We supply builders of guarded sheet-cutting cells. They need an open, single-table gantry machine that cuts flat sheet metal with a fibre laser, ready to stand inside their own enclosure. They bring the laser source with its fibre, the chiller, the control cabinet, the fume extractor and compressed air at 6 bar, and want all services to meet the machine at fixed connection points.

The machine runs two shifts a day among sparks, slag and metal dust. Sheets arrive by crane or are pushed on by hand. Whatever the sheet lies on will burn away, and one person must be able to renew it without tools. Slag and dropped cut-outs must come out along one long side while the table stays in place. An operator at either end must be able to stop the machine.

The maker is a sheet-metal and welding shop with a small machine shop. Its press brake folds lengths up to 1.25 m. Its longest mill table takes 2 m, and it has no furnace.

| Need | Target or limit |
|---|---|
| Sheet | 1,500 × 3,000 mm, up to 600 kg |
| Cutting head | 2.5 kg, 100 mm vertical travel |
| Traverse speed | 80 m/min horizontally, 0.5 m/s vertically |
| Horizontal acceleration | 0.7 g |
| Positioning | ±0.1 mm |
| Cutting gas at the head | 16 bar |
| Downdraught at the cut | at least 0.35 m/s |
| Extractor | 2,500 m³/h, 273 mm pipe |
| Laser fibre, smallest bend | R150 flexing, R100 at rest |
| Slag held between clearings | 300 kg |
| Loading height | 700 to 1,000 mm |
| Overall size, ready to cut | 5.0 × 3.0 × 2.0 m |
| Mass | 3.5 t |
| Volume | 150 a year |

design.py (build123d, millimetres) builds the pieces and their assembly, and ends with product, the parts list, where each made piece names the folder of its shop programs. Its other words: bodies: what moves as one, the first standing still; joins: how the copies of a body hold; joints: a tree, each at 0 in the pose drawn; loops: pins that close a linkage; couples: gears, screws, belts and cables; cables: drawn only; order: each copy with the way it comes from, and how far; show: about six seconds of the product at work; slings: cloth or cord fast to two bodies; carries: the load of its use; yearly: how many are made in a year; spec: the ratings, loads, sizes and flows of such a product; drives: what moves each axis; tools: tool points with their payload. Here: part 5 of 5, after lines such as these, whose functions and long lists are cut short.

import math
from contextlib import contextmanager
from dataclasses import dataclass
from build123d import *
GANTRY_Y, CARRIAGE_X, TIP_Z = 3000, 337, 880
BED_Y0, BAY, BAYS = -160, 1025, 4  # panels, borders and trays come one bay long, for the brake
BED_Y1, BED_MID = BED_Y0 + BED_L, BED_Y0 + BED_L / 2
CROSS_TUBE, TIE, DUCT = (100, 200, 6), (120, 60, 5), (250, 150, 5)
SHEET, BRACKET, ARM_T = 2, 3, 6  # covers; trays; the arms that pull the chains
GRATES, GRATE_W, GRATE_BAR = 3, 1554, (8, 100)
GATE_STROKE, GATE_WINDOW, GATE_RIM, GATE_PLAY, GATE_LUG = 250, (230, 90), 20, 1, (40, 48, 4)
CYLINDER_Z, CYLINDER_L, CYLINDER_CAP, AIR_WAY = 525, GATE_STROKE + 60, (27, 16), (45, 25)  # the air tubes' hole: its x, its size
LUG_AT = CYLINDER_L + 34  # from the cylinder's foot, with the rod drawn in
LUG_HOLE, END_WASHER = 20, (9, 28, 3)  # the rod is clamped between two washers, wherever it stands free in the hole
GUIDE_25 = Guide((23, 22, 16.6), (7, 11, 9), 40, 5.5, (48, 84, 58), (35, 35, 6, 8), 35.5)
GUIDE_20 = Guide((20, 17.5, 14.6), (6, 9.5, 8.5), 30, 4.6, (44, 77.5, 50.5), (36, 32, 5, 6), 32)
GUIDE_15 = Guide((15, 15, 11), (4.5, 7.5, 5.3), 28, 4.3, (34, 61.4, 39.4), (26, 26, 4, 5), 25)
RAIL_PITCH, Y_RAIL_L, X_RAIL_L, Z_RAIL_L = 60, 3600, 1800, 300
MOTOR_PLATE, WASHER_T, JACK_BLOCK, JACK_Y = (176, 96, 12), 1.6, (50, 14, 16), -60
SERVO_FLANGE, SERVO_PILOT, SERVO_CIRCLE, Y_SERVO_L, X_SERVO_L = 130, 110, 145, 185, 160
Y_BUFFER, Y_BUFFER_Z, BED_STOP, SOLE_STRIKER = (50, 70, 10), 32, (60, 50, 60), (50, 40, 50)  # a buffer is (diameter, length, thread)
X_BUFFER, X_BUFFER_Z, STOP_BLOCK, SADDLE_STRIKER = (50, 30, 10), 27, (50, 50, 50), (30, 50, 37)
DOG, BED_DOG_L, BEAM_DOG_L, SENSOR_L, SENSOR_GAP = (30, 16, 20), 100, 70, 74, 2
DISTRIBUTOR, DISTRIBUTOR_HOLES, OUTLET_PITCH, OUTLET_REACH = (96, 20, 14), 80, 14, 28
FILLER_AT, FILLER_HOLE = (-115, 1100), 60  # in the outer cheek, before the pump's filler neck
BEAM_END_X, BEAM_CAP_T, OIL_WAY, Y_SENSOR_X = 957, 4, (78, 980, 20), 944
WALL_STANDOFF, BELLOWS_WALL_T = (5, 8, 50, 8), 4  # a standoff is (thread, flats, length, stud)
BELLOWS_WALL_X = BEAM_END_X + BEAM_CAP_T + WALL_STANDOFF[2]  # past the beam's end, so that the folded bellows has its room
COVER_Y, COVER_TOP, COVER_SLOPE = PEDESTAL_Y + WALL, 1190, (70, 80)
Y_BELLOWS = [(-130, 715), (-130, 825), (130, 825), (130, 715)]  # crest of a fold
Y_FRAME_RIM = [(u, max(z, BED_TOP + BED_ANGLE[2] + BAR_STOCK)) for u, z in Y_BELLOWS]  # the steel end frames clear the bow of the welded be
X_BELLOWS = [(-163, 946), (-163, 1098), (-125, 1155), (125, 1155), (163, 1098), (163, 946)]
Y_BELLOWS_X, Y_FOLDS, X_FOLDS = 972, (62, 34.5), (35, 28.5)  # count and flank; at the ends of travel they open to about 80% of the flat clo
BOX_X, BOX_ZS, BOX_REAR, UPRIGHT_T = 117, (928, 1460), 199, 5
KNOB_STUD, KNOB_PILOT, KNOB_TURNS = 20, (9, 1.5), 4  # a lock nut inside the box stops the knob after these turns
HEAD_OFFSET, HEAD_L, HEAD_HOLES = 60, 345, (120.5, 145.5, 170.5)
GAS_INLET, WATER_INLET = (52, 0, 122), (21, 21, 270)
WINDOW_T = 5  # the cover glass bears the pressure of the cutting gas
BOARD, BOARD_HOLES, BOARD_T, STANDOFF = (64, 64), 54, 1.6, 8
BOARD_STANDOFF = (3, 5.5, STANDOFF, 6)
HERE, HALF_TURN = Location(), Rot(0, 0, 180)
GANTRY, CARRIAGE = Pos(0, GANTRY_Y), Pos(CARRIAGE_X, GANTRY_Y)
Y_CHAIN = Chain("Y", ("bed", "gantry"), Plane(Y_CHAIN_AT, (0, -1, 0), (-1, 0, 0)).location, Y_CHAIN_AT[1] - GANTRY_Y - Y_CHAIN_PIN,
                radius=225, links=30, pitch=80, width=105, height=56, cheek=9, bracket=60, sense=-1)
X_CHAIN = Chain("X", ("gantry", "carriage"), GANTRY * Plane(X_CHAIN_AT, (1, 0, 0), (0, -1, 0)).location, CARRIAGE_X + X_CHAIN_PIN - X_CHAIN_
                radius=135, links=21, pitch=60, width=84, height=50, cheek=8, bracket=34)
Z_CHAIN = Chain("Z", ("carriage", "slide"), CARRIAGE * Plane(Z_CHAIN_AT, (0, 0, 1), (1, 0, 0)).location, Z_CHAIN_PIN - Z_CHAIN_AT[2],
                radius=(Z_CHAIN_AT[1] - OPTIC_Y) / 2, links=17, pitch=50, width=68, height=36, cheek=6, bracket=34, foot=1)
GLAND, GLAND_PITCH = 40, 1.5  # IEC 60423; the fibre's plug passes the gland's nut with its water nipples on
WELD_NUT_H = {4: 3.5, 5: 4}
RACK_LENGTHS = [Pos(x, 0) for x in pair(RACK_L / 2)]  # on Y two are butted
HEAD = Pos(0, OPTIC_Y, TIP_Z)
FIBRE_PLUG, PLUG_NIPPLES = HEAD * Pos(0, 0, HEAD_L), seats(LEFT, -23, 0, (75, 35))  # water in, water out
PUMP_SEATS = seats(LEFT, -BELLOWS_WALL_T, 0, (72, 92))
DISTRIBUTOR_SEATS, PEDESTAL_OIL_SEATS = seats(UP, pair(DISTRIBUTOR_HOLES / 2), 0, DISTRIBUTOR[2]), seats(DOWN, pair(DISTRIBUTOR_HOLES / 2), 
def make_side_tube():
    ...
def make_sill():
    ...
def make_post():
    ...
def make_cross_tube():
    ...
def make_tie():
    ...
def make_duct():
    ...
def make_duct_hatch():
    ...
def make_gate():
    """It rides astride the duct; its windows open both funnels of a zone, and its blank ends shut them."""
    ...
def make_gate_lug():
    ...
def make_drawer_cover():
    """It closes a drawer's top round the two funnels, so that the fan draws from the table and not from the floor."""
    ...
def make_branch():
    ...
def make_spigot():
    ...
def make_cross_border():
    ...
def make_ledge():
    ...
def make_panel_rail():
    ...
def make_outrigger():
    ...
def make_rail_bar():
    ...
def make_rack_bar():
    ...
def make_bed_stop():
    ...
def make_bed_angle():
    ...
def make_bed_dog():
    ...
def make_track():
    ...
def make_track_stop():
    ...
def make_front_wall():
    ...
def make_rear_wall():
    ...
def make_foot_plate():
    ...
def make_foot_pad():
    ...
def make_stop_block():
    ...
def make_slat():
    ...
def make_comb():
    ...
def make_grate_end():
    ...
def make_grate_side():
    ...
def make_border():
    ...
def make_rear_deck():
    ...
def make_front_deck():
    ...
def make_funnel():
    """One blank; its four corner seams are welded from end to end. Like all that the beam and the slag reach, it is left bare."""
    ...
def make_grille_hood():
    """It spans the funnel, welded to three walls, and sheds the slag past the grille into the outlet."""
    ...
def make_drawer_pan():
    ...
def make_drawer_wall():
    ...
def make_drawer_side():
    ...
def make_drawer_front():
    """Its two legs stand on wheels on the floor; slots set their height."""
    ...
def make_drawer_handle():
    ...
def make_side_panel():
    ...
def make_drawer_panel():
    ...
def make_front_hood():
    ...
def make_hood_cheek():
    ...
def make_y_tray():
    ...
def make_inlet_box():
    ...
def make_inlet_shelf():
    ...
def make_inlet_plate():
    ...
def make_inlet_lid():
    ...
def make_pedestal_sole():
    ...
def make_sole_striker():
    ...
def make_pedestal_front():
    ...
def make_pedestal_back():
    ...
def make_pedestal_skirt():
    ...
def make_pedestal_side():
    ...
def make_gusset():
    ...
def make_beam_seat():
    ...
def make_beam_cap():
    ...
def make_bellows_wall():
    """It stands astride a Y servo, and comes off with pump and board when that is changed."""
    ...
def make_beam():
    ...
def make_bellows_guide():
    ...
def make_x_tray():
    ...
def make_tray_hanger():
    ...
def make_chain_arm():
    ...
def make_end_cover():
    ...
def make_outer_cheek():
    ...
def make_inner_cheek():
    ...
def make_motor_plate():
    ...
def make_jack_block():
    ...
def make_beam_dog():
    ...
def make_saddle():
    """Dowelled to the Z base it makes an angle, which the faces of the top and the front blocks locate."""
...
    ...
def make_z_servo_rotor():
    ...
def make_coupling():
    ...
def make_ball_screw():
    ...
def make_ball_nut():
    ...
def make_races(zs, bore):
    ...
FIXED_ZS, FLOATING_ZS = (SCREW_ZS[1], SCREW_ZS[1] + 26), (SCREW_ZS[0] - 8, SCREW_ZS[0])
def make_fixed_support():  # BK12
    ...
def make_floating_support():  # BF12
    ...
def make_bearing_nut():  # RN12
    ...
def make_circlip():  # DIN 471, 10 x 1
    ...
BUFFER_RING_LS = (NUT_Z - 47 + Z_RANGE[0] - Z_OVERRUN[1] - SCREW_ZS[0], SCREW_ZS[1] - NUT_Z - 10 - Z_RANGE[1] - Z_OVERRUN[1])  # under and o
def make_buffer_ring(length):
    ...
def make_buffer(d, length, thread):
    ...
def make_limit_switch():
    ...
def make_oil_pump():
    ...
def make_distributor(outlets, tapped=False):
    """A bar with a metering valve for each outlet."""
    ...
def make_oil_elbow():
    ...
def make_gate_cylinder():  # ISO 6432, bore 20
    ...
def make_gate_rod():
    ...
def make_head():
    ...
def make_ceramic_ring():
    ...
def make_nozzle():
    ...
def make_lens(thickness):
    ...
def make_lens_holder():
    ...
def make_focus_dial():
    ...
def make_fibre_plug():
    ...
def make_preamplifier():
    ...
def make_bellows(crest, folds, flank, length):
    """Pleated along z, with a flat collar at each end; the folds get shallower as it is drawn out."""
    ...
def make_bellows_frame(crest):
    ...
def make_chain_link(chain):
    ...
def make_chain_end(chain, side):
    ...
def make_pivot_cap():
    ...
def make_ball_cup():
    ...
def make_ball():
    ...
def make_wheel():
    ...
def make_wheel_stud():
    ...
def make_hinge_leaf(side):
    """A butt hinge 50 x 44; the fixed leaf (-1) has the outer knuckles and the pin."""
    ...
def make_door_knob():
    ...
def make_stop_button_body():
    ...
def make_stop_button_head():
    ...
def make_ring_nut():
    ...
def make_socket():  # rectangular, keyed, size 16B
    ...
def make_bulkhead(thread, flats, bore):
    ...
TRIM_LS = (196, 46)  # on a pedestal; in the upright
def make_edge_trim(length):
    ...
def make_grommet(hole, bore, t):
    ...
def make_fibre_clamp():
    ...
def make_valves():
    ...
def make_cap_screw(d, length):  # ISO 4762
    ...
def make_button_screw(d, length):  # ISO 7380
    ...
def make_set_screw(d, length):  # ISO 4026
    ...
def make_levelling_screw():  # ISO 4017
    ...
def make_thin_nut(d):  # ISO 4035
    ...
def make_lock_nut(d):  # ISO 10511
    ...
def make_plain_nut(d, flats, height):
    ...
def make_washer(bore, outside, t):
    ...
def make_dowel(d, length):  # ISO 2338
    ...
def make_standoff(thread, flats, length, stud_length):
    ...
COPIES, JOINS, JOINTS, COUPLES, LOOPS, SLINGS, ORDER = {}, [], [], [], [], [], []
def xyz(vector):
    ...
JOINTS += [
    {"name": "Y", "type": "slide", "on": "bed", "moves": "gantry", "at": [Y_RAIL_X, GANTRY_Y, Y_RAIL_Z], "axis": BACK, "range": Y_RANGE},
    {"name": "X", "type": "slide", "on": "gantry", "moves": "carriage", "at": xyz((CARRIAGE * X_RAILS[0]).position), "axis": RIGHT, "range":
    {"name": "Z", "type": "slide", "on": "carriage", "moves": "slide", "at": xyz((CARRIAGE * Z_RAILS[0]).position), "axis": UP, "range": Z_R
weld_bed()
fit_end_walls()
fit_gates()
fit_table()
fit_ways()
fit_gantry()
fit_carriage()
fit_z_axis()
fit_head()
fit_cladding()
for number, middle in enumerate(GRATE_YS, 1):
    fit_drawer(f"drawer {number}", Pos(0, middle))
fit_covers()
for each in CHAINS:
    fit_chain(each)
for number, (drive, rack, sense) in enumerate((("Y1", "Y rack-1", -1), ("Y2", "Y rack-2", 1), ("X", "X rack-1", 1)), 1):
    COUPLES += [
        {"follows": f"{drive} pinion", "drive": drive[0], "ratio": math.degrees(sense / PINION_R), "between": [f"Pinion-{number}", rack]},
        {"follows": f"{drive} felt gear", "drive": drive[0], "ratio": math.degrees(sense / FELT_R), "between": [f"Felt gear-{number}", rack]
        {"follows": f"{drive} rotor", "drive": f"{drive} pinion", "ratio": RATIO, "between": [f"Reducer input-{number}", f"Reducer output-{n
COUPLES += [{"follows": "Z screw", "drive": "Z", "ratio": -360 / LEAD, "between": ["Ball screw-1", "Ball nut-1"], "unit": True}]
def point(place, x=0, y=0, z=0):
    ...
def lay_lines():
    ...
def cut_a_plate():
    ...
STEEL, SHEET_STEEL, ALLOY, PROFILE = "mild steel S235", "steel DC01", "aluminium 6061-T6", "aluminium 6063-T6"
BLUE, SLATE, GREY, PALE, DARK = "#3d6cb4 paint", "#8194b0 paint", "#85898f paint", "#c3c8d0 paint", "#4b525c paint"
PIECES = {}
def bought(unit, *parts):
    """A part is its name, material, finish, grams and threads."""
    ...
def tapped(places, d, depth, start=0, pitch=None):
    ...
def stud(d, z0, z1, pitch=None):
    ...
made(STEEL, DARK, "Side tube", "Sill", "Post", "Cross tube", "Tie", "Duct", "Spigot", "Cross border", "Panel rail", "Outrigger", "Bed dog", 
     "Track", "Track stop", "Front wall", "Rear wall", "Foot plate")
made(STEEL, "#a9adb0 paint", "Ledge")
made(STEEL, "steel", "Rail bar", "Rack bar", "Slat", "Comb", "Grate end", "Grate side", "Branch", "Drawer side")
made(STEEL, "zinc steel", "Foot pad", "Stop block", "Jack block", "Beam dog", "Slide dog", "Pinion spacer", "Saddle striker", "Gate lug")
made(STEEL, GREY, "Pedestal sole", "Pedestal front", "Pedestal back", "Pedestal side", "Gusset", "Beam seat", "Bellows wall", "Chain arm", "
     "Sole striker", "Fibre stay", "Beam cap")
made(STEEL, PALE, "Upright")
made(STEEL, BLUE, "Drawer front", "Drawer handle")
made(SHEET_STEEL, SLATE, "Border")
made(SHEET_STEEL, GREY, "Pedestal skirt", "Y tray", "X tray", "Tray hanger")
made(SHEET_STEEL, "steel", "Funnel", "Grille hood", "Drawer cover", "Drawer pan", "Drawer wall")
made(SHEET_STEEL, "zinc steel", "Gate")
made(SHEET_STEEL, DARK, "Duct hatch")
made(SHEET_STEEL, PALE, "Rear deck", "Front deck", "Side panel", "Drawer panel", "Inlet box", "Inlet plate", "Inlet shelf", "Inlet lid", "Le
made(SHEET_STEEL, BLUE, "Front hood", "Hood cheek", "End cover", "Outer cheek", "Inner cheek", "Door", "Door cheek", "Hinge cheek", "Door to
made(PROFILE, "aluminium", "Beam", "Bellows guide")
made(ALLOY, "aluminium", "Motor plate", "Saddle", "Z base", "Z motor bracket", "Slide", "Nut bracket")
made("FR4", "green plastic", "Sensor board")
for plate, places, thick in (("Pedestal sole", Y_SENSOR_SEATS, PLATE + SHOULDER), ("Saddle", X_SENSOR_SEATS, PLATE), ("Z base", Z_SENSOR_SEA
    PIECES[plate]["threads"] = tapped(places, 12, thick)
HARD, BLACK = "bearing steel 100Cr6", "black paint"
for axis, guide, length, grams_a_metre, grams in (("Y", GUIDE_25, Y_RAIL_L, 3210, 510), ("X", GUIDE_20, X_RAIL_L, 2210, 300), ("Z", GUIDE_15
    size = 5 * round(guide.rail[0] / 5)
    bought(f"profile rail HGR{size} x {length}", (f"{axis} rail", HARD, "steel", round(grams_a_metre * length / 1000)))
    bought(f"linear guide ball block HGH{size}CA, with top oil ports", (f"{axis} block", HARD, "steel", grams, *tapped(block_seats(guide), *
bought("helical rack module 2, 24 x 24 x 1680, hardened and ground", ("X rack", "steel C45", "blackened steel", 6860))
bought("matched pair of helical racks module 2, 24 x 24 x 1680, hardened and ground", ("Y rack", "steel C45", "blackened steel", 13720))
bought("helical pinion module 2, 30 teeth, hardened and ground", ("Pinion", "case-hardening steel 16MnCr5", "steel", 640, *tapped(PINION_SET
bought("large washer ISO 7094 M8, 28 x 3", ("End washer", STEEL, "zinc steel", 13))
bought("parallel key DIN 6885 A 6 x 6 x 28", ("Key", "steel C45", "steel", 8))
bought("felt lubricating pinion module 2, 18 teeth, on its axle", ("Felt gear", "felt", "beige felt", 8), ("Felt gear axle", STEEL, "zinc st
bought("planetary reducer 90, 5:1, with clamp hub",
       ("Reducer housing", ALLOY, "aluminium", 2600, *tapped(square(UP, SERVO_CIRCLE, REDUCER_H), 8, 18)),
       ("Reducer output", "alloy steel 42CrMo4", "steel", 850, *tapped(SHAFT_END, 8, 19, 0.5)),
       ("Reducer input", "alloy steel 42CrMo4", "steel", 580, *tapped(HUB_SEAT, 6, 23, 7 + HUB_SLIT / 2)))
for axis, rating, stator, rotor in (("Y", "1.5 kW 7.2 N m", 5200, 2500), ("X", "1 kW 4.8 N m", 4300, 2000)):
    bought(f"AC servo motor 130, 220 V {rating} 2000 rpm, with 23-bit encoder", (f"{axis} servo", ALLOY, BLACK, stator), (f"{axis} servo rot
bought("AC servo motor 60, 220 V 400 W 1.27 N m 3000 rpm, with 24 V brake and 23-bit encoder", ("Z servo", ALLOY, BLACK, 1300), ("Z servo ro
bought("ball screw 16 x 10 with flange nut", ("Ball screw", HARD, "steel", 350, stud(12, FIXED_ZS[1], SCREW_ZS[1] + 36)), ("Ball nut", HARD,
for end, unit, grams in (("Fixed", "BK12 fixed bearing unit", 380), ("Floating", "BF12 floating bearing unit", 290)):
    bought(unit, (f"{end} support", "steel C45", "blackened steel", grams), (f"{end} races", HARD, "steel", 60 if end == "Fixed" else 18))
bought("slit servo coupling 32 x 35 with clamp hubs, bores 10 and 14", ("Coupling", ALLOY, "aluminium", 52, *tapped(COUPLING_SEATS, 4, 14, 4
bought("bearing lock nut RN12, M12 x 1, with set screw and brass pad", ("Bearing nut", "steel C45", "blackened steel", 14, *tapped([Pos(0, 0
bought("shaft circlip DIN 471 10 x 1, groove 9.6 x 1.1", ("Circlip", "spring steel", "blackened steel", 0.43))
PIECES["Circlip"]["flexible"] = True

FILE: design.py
for axis, (d, length, thread), grams in (("Y", Y_BUFFER, 155), ("X", X_BUFFER, 80)):
    bought(f"polyurethane buffer {d} x {length} M{thread}, 90 Shore A", (f"{axis} buffer", "TPU", "black rubber", grams, stud(thread, 0, -thread - 2)))
for ring, length in zip(("Lower", "Upper"), BUFFER_RING_LS):
    bought(f"polyurethane stop ring for ball screws 20 x 28 x {length}", (f"{ring} buffer ring", "TPU", "black rubber", round(0.36 * length, 1)))
bought("inductive proximity sensor M12 x 1, range 4 mm, 24 V, normally closed", ("Limit switch", "brass C360", "chrome", 35, stud(12, 0, SENSOR_L - 6)))
bought("oil pump 24 V 12 W with timer, tank, filler neck and level contact", ("Oil pump", "ABS", "ivory plastic", 900, *tapped(PUMP_SEATS, 5, 14, BELLOWS_WALL_T)))
bought("oil distributor with 3 piston metering valves", ("Pedestal distributor", ALLOY, "aluminium", 95, *tapped(DISTRIBUTOR_SEATS, 5, DISTRIBUTOR[2])))
bought("oil distributor with 5 piston metering valves", ("Carriage distributor", ALLOY, "aluminium", 110))
bought("swivel oil elbow M6 x 1 for tube of 4", ("Oil elbow", "brass C360", "brass", 11, stud(6, 0, -6)))
bought(f"round air cylinder ISO 6432 20 x {GATE_STROKE}, 188 N at 6 bar", ("Gate cylinder", ALLOY, "aluminium", 230, stud(22, 0, -20)),
       ("Gate rod", "stainless steel 304", "chrome", 150, stud(8, LUG_AT - 10, LUG_AT + 10)))
bought("air manifold with three 5/2 solenoid valves and exhaust throttles, 24 V 9 W", ("Gate valves", ALLOY, "aluminium", 450))  # the throttles set the gates' speed
bought("rubber grommet for a 25 mm hole, 25 x 19, 6 mm panel", ("Tube grommet", "rubber EPDM", "black rubber", 3))
bought("rubber grommet for a 20 mm hole, 20 x 12, 4 mm panel", ("Wall grommet", "rubber EPDM", "black rubber", 2.5))
bought("closed rubber grommet for a 60 mm hole, 2 mm panel", ("Filler grommet", "rubber EPDM", "black rubber", 20))
bought("split cable clamp for a cable of 7", ("Fibre clamp", "PA6", "black plastic", 9))
bought("fibre laser cutting head, lenses 100 and 125, with self-locking focus dial",
       ("Cutting head", ALLOY, "aluminium", 2300, *tapped([Pos(0, 0, HEAD_L)], 16, 15)), ("Ceramic ring", "glass", "white plastic", 14), ("Nozzle", "copper", "copper", 28),
       ("Cover glass", "glass", "clear", 8), ("Lens", "glass", "clear", 9), ("Lens holder", ALLOY, "aluminium", 36), ("Focus dial", ALLOY, BLACK, 15))
bought("water-cooled QBH plug of the laser's fibre", ("Fibre plug", ALLOY, "chrome", 200, stud(16, 0, -12)))
bought("capacitive height sensor preamplifier", ("Preamplifier", ALLOY, "aluminium", 80))
# Each fold has a PVC stiffener that slides on the bed or on the beam's guides; they aren't drawn
bought("pleated bellows 260 x 110 with stiffeners and end frames", ("Front bellows", "fabric", "#55575a fabric", 1100), ("Rear bellows", "fabric", "#55575a fabric", 1100),
       ("Y bellows frame", SHEET_STEEL, DARK, 225))
bought("pleated bellows 326 x 209 with stiffeners and end frames", ("Left bellows", "fabric", "#b4b4b2 fabric", 680), ("Right bellows", "fabric", "#b4b4b2 fabric", 680),
       ("X bellows frame", SHEET_STEEL, DARK, 320))
for axis, unit, grams in (("Y", "energy chain 50 x 87 R225", 110), ("X", "energy chain 44 x 68 R135", 65), ("Z", "energy chain 30 x 56 R250", 35)):
    finish = "#8b929c plastic" if axis == "Z" else "#26282b plastic"
    unit += ", with dividers, and strain-relief combs in its end brackets"  # dividers, combs and ties aren't drawn
    bought(unit, *[(f"{axis} chain {part}", "PA6-GF30", finish, round(grams * share)) for part, share in (("link", 1), ("fixed end", 0.7), ("moving end", 0.6))])
    if axis != "Z":
        bought(unit, (f"{axis} pivot cap", "PA6", "#d9a520 plastic", 1))
bought("flanged ball transfer unit 25.4", ("Ball cup", SHEET_STEEL, "zinc steel", 110), ("Ball", HARD, "chrome", 67))
bought("nylon wheel 50 on an M10 stud", ("Wheel", "PA6", "white plastic", 24), ("Wheel stud", "steel C45", "zinc steel", 30, stud(10, 0, -18)))
bought("butt hinge 50 x 44", ("Fixed leaf", "stainless steel 304", "stainless steel", 25), ("Moving leaf", "stainless steel 304", "stainless steel", 15))
bought("knurled knob 22 with pilot and M5 x 20 stud", ("Door knob", "PA6", "black plastic", 18, stud(5, -KNOB_PILOT[1], -KNOB_STUD)))
bought("emergency stop button 22 mm, two NC contacts 24 V 3 A", ("Stop button", "PA6", "yellow plastic", 30, stud(22, 0, -13)), ("Stop button head", "PA6", "red plastic", 20))
for thread, height in WELD_NUT_H.items():
    bought(f"weld nut DIN 929 M{thread}", (f"Weld nut M{thread}", STEEL, PALE, height / 2, *tapped([Pos(0, 0, height)], thread, height)))
bought("ring nut M22 x 1.5", ("Ring nut", "PA6", "black plastic", 2, *tapped([Pos(0, 0, 6)], 22, 6)))
bought("keyed modular socket 16B, 12 contacts 690 V 40 A, 2 for the brake, and earth", ("Power socket", ALLOY, "grey paint", 220))
bought("keyed socket 16B, 72 contacts 250 V 10 A", ("Signal socket", ALLOY, "grey paint", 220))
bought(f"split cable gland M{GLAND} x {GLAND_PITCH}, for a cable of 7 with its plug on", ("Split gland", "PC", "black plastic", 40, stud(GLAND, 0, -12, GLAND_PITCH)))
bought(f"gland lock nut M{GLAND} x {GLAND_PITCH}", ("Gland nut", "PA6", "black plastic", 7, *tapped([Pos(0, 0, 7)], GLAND, 7, pitch=GLAND_PITCH)))
bought("cable gland M16 x 1.5, for cables of 4 to 8", ("Stop gland", "PA6", "black plastic", 7, stud(16, 0, -12)))
for trim, length in zip(("Long", "Short"), TRIM_LS):
    bought(f"self-adhesive edge trim for plate of 5, cut to {length}", (f"{trim} edge trim", "rubber EPDM", "black rubber", round(0.037 * length, 1)))
bought("bulkhead union M14 x 1", ("Bulkhead union", "brass C360", "chrome", 32, stud(14, 0, -12)))
bought("keyed round socket M16 x 1.5, 4 poles", ("Stop socket", "brass C360", "chrome", 45, stud(16, 0, -12)))
bought("keyed round socket M16 x 1.5, 5 poles", ("Valve socket", "brass C360", "chrome", 45, stud(16, 0, -12)))
bought("gas manifold with two solenoid valves, two check valves and a proportional valve, 24 V 18 W", ("Gas valves", ALLOY, "aluminium", 650))
bought("hexagon standoff M3 x 8, male and female", ("Standoff", "brass C360", "brass", 2, stud(3, 0, -6), *tapped([Pos(0, 0, STANDOFF)], 3, 6)))
bought("steel hexagon standoff M5 x 50, male and female",
       ("Wall standoff", "free-cutting steel 11SMnPb30", "zinc steel", 21, stud(5, 0, -WALL_STANDOFF[3]), *tapped([Pos(0, 0, WALL_STANDOFF[2])], 5, 10)))
STANDARDS = {"Cap screw": "ISO4762", "Button screw": "ISO7380", "Set screw": "ISO4026", "Thin nut": "ISO4035", "Lock nut": "ISO10511", "Washer": "ISO7089", "Dowel": "ISO2338"}
PIECES.update({name: {"bought": name.replace(kind, standard)} for name in COPIES for kind, standard in STANDARDS.items() if name.startswith(kind)})
PIECES["Levelling screw"] = {"bought": "ISO4017 M24x80"}

BODIES = {"bed": []}
for piece_name, copies in COPIES.items():
    for number, (carrier, _) in enumerate(copies, 1):
        BODIES.setdefault(carrier, []).append(f"{piece_name}-{number}")


def in_head(x, y, z, rise):
    return xyz((CARRIAGE * HEAD * Pos(x, y, z + rise)).position)


def placed(name, piece):
    return [place * piece for _, place in COPIES[name]]


if __name__ == "__main__":
    assembly = Compound(children=[
        *placed("Sill", make_sill()),  # Sill
        *placed("Tie", make_tie()),  # Tie
        *placed("Track", make_track()),  # Track
        *placed("Track stop", make_track_stop()),  # Track stop
        *placed("Post", make_post()),  # Post
        *placed("Side tube", make_side_tube()),  # Side tube
        *placed("Cross tube", make_cross_tube()),  # Cross tube
        *placed("Duct", make_duct()),  # Duct
        *placed("Drawer cover", make_drawer_cover()),  # Drawer cover
        *placed("Cross border", make_cross_border()),  # Cross border
        *placed("Rail bar", make_rail_bar()),  # Rail bar
        *placed("Rack bar", make_rack_bar()),  # Rack bar
        *placed("Bed stop", make_bed_stop()),  # Bed stop
        *placed("Bed angle", make_bed_angle()),  # Bed angle
        *placed("Bed dog", make_bed_dog()),  # Bed dog
        *placed("Outrigger", make_outrigger()),  # Outrigger
        *placed("Ledge", make_ledge()),  # Ledge
        *placed("Panel rail", make_panel_rail()),  # Panel rail
        *placed("Front wall", make_front_wall()),  # Front wall
        *placed("Rear wall", make_rear_wall()),  # Rear wall
        *placed("Spigot", make_spigot()),  # Spigot
        *placed("Foot plate", make_foot_plate()),  # Foot plate
        *placed("Levelling screw", make_levelling_screw()),  # Levelling screw
        *placed("Foot pad", make_foot_pad()),  # Foot pad
        *placed("Duct hatch", make_duct_hatch()),  # Duct hatch
        *placed("Valve socket", make_bulkhead(16, 19, 5)),  # Valve socket
        *placed("Tube grommet", make_grommet(AIR_WAY[1], 19, CROSS_TUBE[2])),  # Tube grommet
        *placed("Gate", make_gate()),  # Gate
        *placed("Gate lug", make_gate_lug()),  # Gate lug
        *placed("Gate cylinder", make_gate_cylinder()),  # Gate cylinder
        *placed("Gate rod", make_gate_rod()),  # Gate rod
        *placed("Gate valves", make_valves()),  # Gate valves
        *placed("Funnel", make_funnel()),  # Funnel
        *placed("Grille hood", make_grille_hood()),  # Grille hood
        *placed("Branch", make_branch()),  # Branch
        *placed("Grate end", make_grate_end()),  # Grate end
        *placed("Grate side", make_grate_side()),  # Grate side
        *placed("Comb", make_comb()),  # Comb
        *placed("Slat", make_slat()),  # Slat
        *placed("Border", make_border()),  # Border
        *placed("Front deck", make_front_deck()),  # Front deck
        *placed("Rear deck", make_rear_deck()),  # Rear deck
        *placed("Ball cup", make_ball_cup()),  # Ball cup
        *placed("Ball", make_ball()),  # Ball
        *placed("Y rail", make_rail(GUIDE_25, Y_RAIL_L)),  # Y rail
        *placed("Y rack", make_rack(RACK_LENGTHS)),  # Y rack
        *placed("Y block", make_block(GUIDE_25)),  # Y block
        *placed("Y buffer", make_buffer(*Y_BUFFER)),  # Y buffer
        *placed("Pedestal sole", make_pedestal_sole()),  # Pedestal sole
        *placed("Gusset", make_gusset()),  # Gusset
        *placed("Beam seat", make_beam_seat()),  # Beam seat
        *placed("Pedestal skirt", make_pedestal_skirt()),  # Pedestal skirt
        *placed("Pedestal side", make_pedestal_side()),  # Pedestal side
        *placed("Pedestal front", make_pedestal_front()),  # Pedestal front
        *placed("Pedestal back", make_pedestal_back()),  # Pedestal back
        *placed("Sole striker", make_sole_striker()),  # Sole striker
        *placed("Oil elbow", make_oil_elbow()),  # Oil elbow
        *placed("Pedestal distributor", make_distributor(3, tapped=True)),  # Pedestal distributor
        *placed("Felt gear axle", make_felt_gear_axle()),  # Felt gear axle
        *placed("Felt gear", make_felt_gear()),  # Felt gear
        *placed("Limit switch", make_limit_switch()),  # Limit switch
        *placed("Standoff", make_standoff(*BOARD_STANDOFF)),  # Standoff
        *placed("Sensor board", make_sensor_board()),  # Sensor board
        *placed("Jack block", make_jack_block()),  # Jack block
        *placed("Reducer housing", make_reducer_housing()),  # Reducer housing
        *placed("Reducer output", make_reducer_output()),  # Reducer output
        *placed("Reducer input", make_reducer_input()),  # Reducer input
        *placed("Motor plate", make_motor_plate()),  # Motor plate
        *placed("Pinion spacer", make_pinion_spacer()),  # Pinion spacer
        *placed("Key", make_key()),  # Key
        *placed("Pinion", make_pinion()),  # Pinion
        *placed("End washer", make_washer(*END_WASHER)),  # End washer
        *placed("Y servo", make_servo(Y_SERVO_L)),  # Y servo
        *placed("Y servo rotor", make_servo_rotor(Y_SERVO_L)),  # Y servo rotor
        *placed("Oil pump", make_oil_pump()),  # Oil pump
        *placed("Front bellows", make_bellows(Y_BELLOWS, *Y_FOLDS, GANTRY_Y - COVER_Y - BED_Y0 - 2 * SHEET)),  # Front bellows
        *placed("Y bellows frame", make_bellows_frame(Y_FRAME_RIM)),  # Y bellows frame
        *placed("Rear bellows", make_bellows(Y_BELLOWS, *Y_FOLDS, BED_Y1 - GANTRY_Y - COVER_Y - 2 * SHEET)),  # Rear bellows
        *placed("Beam", make_beam()),  # Beam
        *placed("X rail", make_rail(GUIDE_20, X_RAIL_L)),  # X rail
        *placed("X block", make_block(GUIDE_20)),  # X block
        *placed("X rack", make_rack([HERE])),  # X rack
        *placed("Beam dog", make_beam_dog()),  # Beam dog
        *placed("Stop block", make_stop_block()),  # Stop block
        *placed("X buffer", make_buffer(*X_BUFFER)),  # X buffer
        *placed("Beam cap", make_beam_cap()),  # Beam cap
        *placed("Wall grommet", make_grommet(OIL_WAY[2], 12, BEAM_CAP_T)),  # Wall grommet
        *placed("Wall standoff", make_standoff(*WALL_STANDOFF)),  # Wall standoff
        *placed("Bellows wall", make_bellows_wall()),  # Bellows wall
        *placed("Bellows guide", make_bellows_guide()),  # Bellows guide
        *placed("Tray hanger", make_tray_hanger()),  # Tray hanger
        *placed("X tray", make_x_tray()),  # X tray
        *placed("Long edge trim", make_edge_trim(TRIM_LS[0])),  # Long edge trim
        *placed("Chain arm", make_chain_arm()),  # Chain arm
        *placed("Y chain moving end", make_chain_end(Y_CHAIN, 1)),  # Y chain moving end
        *placed("X pivot cap", make_pivot_cap()),  # X pivot cap
        *placed("X chain fixed end", make_chain_end(X_CHAIN, -1)),  # X chain fixed end
        *placed("Saddle", make_saddle()),  # Saddle
        *placed("Saddle striker", make_saddle_striker()),  # Saddle striker
        *placed("Carriage distributor", make_distributor(5)),  # Carriage distributor
        *placed("X servo", make_servo(X_SERVO_L)),  # X servo
        *placed("X servo rotor", make_servo_rotor(X_SERVO_L)),  # X servo rotor
        *placed("Z base", make_z_base()),  # Z base
        *placed("Upright", make_upright()),  # Upright
        *placed("Short edge trim", make_edge_trim(TRIM_LS[1])),  # Short edge trim
        *placed("Z chain fixed end", make_chain_end(Z_CHAIN, -1)),  # Z chain fixed end
        *placed("Chain shelf", make_chain_shelf()),  # Chain shelf
        *placed("X chain moving end", make_chain_end(X_CHAIN, 1)),  # X chain moving end
        *placed("Fibre stay", make_fibre_stay()),  # Fibre stay
        *placed("Fibre clamp", make_fibre_clamp()),  # Fibre clamp
        *placed("Z rail", make_rail(GUIDE_15, Z_RAIL_L)),  # Z rail
        *placed("Z block", make_block(GUIDE_15)),  # Z block
        *placed("Ball screw", make_ball_screw()),  # Ball screw
        *placed("Ball nut", make_ball_nut()),  # Ball nut
        *placed("Nut bracket", make_nut_bracket()),  # Nut bracket
        *placed("Floating races", make_races(FLOATING_ZS, 10)),  # Floating races
        *placed("Floating support", make_floating_support()),  # Floating support
        *placed("Lower buffer ring", make_buffer_ring(BUFFER_RING_LS[0])),  # Lower buffer ring
        *placed("Fixed races", make_races(FIXED_ZS, 12)),  # Fixed races
        *placed("Fixed support", make_fixed_support()),  # Fixed support
        *placed("Upper buffer ring", make_buffer_ring(BUFFER_RING_LS[1])),  # Upper buffer ring
        *placed("Circlip", make_circlip()),  # Circlip
        *placed("Bearing nut", make_bearing_nut()),  # Bearing nut
        *placed("Coupling", make_coupling()),  # Coupling
        *placed("Z motor bracket", make_z_motor_bracket()),  # Z motor bracket
        *placed("Z servo", make_z_servo()),  # Z servo
        *placed("Z servo rotor", make_z_servo_rotor()),  # Z servo rotor
        *placed("Slide", make_slide()),  # Slide
        *placed("Slide dog", make_slide_dog()),  # Slide dog
        *placed("Chain mast", make_chain_mast()),  # Chain mast
        *placed("Z chain moving end", make_chain_end(Z_CHAIN, 1)),  # Z chain moving end
        *placed("Preamplifier", make_preamplifier()),  # Preamplifier
        *placed("Cutting head", make_head()),  # Cutting head
        *placed("Ceramic ring", make_ceramic_ring()),  # Ceramic ring
        *placed("Nozzle", make_nozzle()),  # Nozzle
        *placed("Cover glass", make_lens(WINDOW_T)),  # Cover glass
        *placed("Lens", make_lens(6)),  # Lens
        *placed("Lens holder", make_lens_holder()),  # Lens holder
        *placed("Focus dial", make_focus_dial()),  # Focus dial
        *placed("Fibre plug", make_fibre_plug()),  # Fibre plug
        *placed("Drawer panel", make_drawer_panel()),  # Drawer panel
        *placed("Side panel", make_side_panel()),  # Side panel
        *placed("Y tray", make_y_tray()),  # Y tray
        *placed("Inlet box", make_inlet_box()),  # Inlet box
        *placed("Weld nut M5", make_plain_nut(5, 10, WELD_NUT_H[5])),  # Weld nut M5
        *placed("Inlet plate", make_inlet_plate()),  # Inlet plate
        *placed("Inlet shelf", make_inlet_shelf()),  # Inlet shelf
        *placed("Y pivot cap", make_pivot_cap()),  # Y pivot cap
        *placed("Y chain fixed end", make_chain_end(Y_CHAIN, -1)),  # Y chain fixed end
        *placed("Gas valves", make_valves()),  # Gas valves
        *placed("Power socket", make_socket()),  # Power socket
        *placed("Signal socket", make_socket()),  # Signal socket
        *placed("Bulkhead union", make_bulkhead(14, 17, 8)),  # Bulkhead union
        *placed("Split gland", make_bulkhead(GLAND, 46, 7)),  # Split gland
        *placed("Gland nut", make_plain_nut(GLAND, 50, 7)),  # Gland nut
        *placed("Stop gland", make_bulkhead(16, 19, 5)),  # Stop gland
        *placed("Stop socket", make_bulkhead(16, 19, 5)),  # Stop socket
        *placed("Front hood", make_front_hood()),  # Front hood
        *placed("Hood cheek", make_hood_cheek()),  # Hood cheek
        *placed("Stop button", make_stop_button_body()),  # Stop button
        *placed("Stop button head", make_stop_button_head()),  # Stop button head
        *placed("Ring nut", make_ring_nut()),  # Ring nut
        *placed("Drawer pan", make_drawer_pan()),  # Drawer pan
        *placed("Drawer side", make_drawer_side()),  # Drawer side
        *placed("Drawer wall", make_drawer_wall()),  # Drawer wall
        *placed("Drawer front", make_drawer_front()),  # Drawer front
        *placed("Drawer handle", make_drawer_handle()),  # Drawer handle
        *placed("Wheel stud", make_wheel_stud()),  # Wheel stud
        *placed("Wheel", make_wheel()),  # Wheel
        *placed("Right box half", make_right_box_half()),  # Right box half
        *placed("Weld nut M4", make_plain_nut(4, 9, WELD_NUT_H[4])),  # Weld nut M4
        *placed("Left box half", make_left_box_half()),  # Left box half
        *placed("Door", make_door()),  # Door
        *placed("Hinge cheek", make_hinge_cheek()),  # Hinge cheek
        *placed("Door cheek", make_door_cheek()),  # Door cheek
        *placed("Door tongue", make_door_tongue()),  # Door tongue
        *placed("Fixed leaf", make_hinge_leaf(-1)),  # Fixed leaf
        *placed("Moving leaf", make_hinge_leaf(1)),  # Moving leaf
        *placed("Door knob", make_door_knob()),  # Door knob
        *placed("Right bellows", make_bellows(X_BELLOWS, *X_FOLDS, BELLOWS_WALL_X - CARRIAGE_X - BOX_X - 3 * SHEET)),  # Right bellows
        *placed("X bellows frame", make_bellows_frame(X_BELLOWS)),  # X bellows frame
        *placed("Left bellows", make_bellows(X_BELLOWS, *X_FOLDS, BELLOWS_WALL_X + CARRIAGE_X - BOX_X - 3 * SHEET)),  # Left bellows
        *placed("End cover", make_end_cover()),  # End cover
        *placed("Outer cheek", make_outer_cheek()),  # Outer cheek
        *placed("Inner cheek", make_inner_cheek()),  # Inner cheek
        *placed("Filler grommet", make_grommet(FILLER_HOLE, 0, SHEET)),  # Filler grommet
        *placed("Inlet lid", make_inlet_lid()),  # Inlet lid
        *placed("Y chain link", make_chain_link(Y_CHAIN)),  # Y chain link
        *placed("X chain link", make_chain_link(X_CHAIN)),  # X chain link
        *placed("Z chain link", make_chain_link(Z_CHAIN)),  # Z chain link
        *placed("Button screw M3x6", make_button_screw(3, 6)),  # Button screw M3x6
        *placed("Button screw M4x6", make_button_screw(4, 6)),  # Button screw M4x6
        *placed("Button screw M4x8", make_button_screw(4, 8)),  # Button screw M4x8
        *placed("Button screw M4x16", make_button_screw(4, 16)),  # Button screw M4x16
        *placed("Button screw M5x8", make_button_screw(5, 8)),  # Button screw M5x8
        *placed("Button screw M5x10", make_button_screw(5, 10)),  # Button screw M5x10
        *placed("Button screw M5x12", make_button_screw(5, 12)),  # Button screw M5x12
        *placed("Button screw M5x16", make_button_screw(5, 16)),  # Button screw M5x16
        *placed("Button screw M8x16", make_button_screw(8, 16)),  # Button screw M8x16
        *placed("Cap screw M4x12", make_cap_screw(4, 12)),  # Cap screw M4x12
        *placed("Cap screw M4x20", make_cap_screw(4, 20)),  # Cap screw M4x20
        *placed("Cap screw M4x25", make_cap_screw(4, 25)),  # Cap screw M4x25
        *placed("Cap screw M5x16", make_cap_screw(5, 16)),  # Cap screw M5x16
        *placed("Cap screw M5x20", make_cap_screw(5, 20)),  # Cap screw M5x20
        *placed("Cap screw M5x30", make_cap_screw(5, 30)),  # Cap screw M5x30
        *placed("Cap screw M6x10", make_cap_screw(6, 10)),  # Cap screw M6x10
        *placed("Cap screw M6x16", make_cap_screw(6, 16)),  # Cap screw M6x16
        *placed("Cap screw M6x20", make_cap_screw(6, 20)),  # Cap screw M6x20
        *placed("Cap screw M6x25", make_cap_screw(6, 25)),  # Cap screw M6x25
        *placed("Cap screw M6x30", make_cap_screw(6, 30)),  # Cap screw M6x30
        *placed("Cap screw M6x45", make_cap_screw(6, 45)),  # Cap screw M6x45
        *placed("Cap screw M8x25", make_cap_screw(8, 25)),  # Cap screw M8x25
        *placed("Cap screw M8x30", make_cap_screw(8, 30)),  # Cap screw M8x30
        *placed("Cap screw M8x45", make_cap_screw(8, 45)),  # Cap screw M8x45
        *placed("Cap screw M10x25", make_cap_screw(10, 25)),  # Cap screw M10x25
        *placed("Dowel 6x30", make_dowel(6, 30)),  # Dowel 6x30
        *placed("Dowel 8x20", make_dowel(8, 20)),  # Dowel 8x20

        *placed("Lock nut M4", make_lock_nut(4)),  # Lock nut M4
        *placed("Lock nut M5", make_lock_nut(5)),  # Lock nut M5
        *placed("Lock nut M6", make_lock_nut(6)),  # Lock nut M6
        *placed("Lock nut M10", make_lock_nut(10)),  # Lock nut M10
        *placed("Set screw M6x10", make_set_screw(6, 10)),  # Set screw M6x10
        *placed("Set screw M6x20", make_set_screw(6, 20)),  # Set screw M6x20
        *placed("Thin nut M8", make_plain_nut(8, 13, 4)),  # Thin nut M8
        *placed("Thin nut M12x1", make_thin_nut(12)),  # Thin nut M12x1
        *placed("Thin nut M14x1", make_thin_nut(14)),  # Thin nut M14x1
        *placed("Thin nut M24", make_thin_nut(24)),  # Thin nut M24
        *placed("Washer M8", make_washer(8.4, 16, WASHER_T)),  # Washer M8
        *placed("Washer M10", make_washer(10.5, 20, 2)),  # Washer M10
    ])

product = {
    "name": "Fibre laser cutting gantry machine 3015",
    "yearly": 150,
    "pieces": PIECES,
    "bodies": BODIES,
    "joins": JOINS,
    "joints": JOINTS,
    "couples": COUPLES,
    "loops": LOOPS,
    "slings": SLINGS,
    # Force = torque x 5 / 31.8 mm x 0.95 on the racks (two motors on Y), and torque x 2 pi / 10 mm x 0.9 on the ball screw.
    # Y has a servo on each side, which the controller runs as one; its entry names the left one and rates the pair
    "drives": [
        {"joint": "Y", "by": ["Y servo-1", "Y servo rotor-1"], "rated": 2150, "peak": 5400, "speed": 1333},
        {"joint": "X", "by": ["X servo-1", "X servo rotor-1"], "rated": 715, "peak": 1800, "speed": 1333},
        {"joint": "Z", "by": ["Z servo-1", "Z servo rotor-1"], "rated": 715, "peak": 2100, "speed": 500, "brake": True},
        *[{"joint": f"gate {k + 1}", "by": [f"Gate cylinder-{k + 1}", f"Gate rod-{k + 1}"], "rated": 110, "peak": 158, "speed": 300} for k in range(GRATES)]],
    "tools": [{"on": "Slide-1", "at": xyz((CARRIAGE * HEAD).position), "payload_kg": 2.5}],
    # Controller, servo drivers, laser source and chiller stand in cabinets of their own; their lines end at the inlet box.
    # The fibre is one length from the source, led in through a split gland; it is drawn from that gland on
    # 220 V, three phases, 20 A, from the cabinet's transformer and contactor to four servo drivers, and from them through the power socket:
    #   Y1 and Y2 power 8.3 A (21 A peak, 2.5 mm2), X power 6 A (15 A peak, 2.5 mm2), Z power 2.6 A (7.8 A peak, 1 mm2), each with its earth core.
    #   Earth, 4 mm2: from the power socket to a screw in the inlet box, and on to gantry, carriage, preamplifier and head; the site's bond goes to the M6 in the rear wall,
    #   and from that wall a bare copper lead to each grate.
    # 24 V, 5 A, from the cabinet's supply: Z brake 0.3 A (the Z driver's brake relay, two cores of Z power); through the signal socket:
    #   valve coils 0.75 A (controller outputs); gantry signals to the gantry's board (two Y limits, Y2 home, oil pump 0.5 A and its level contact);
    #   carriage signals to the carriage's board (X slow, X limit, two Z limits). Each board has a 1 A fuse, and its four signals go to controller inputs;
    #   X slow also goes to the X driver's speed limit input. Gate coils 0.4 A (three controller outputs, switched by the head's Y) have the valve socket.
    # 5 V, 0.2 A, from each servo driver: Y1, Y2, X and Z encoder, through the signal socket; a 3.6 V battery at each driver keeps the count of turns.
    # Height signal: screened, from the height controller to the preamplifier, and by the coaxial nozzle lead to the head.
    # Stop circuit: all four buttons in series, two channels, by the two stop sockets to the safety relay, which drops the contactor and the laser's enable.
    "cables": lay_lines(),
    "order": ORDER,
    "show": cut_a_plate(),
    "carries": [{"on": [name for name in BODIES["bed"] if name.startswith("Slat")], "newtons": 6000}],
    "spec": {
        "grams": 3000000,
        "volts": 220,
        "watts": 4400,
        "flows": [{"of": "nitrogen", "bar": 16, "in": in_head(*GAS_INLET, -3), "out": in_head(0, 0, 0, 3), "bore": 1.5},
                  {"of": "water", "bar": 3, "in": in_head(-WATER_INLET[0], *WATER_INLET[1:], -3), "out": in_head(*WATER_INLET, -3), "bore": 3},
                  {"of": "water", "bar": 3, **{end: xyz(point(CARRIAGE * FIBRE_PLUG * nipple, z=-3)) for end, nipple in zip(("in", "out"), PLUG_NIPPLES)}, "bore": 3}]},
}
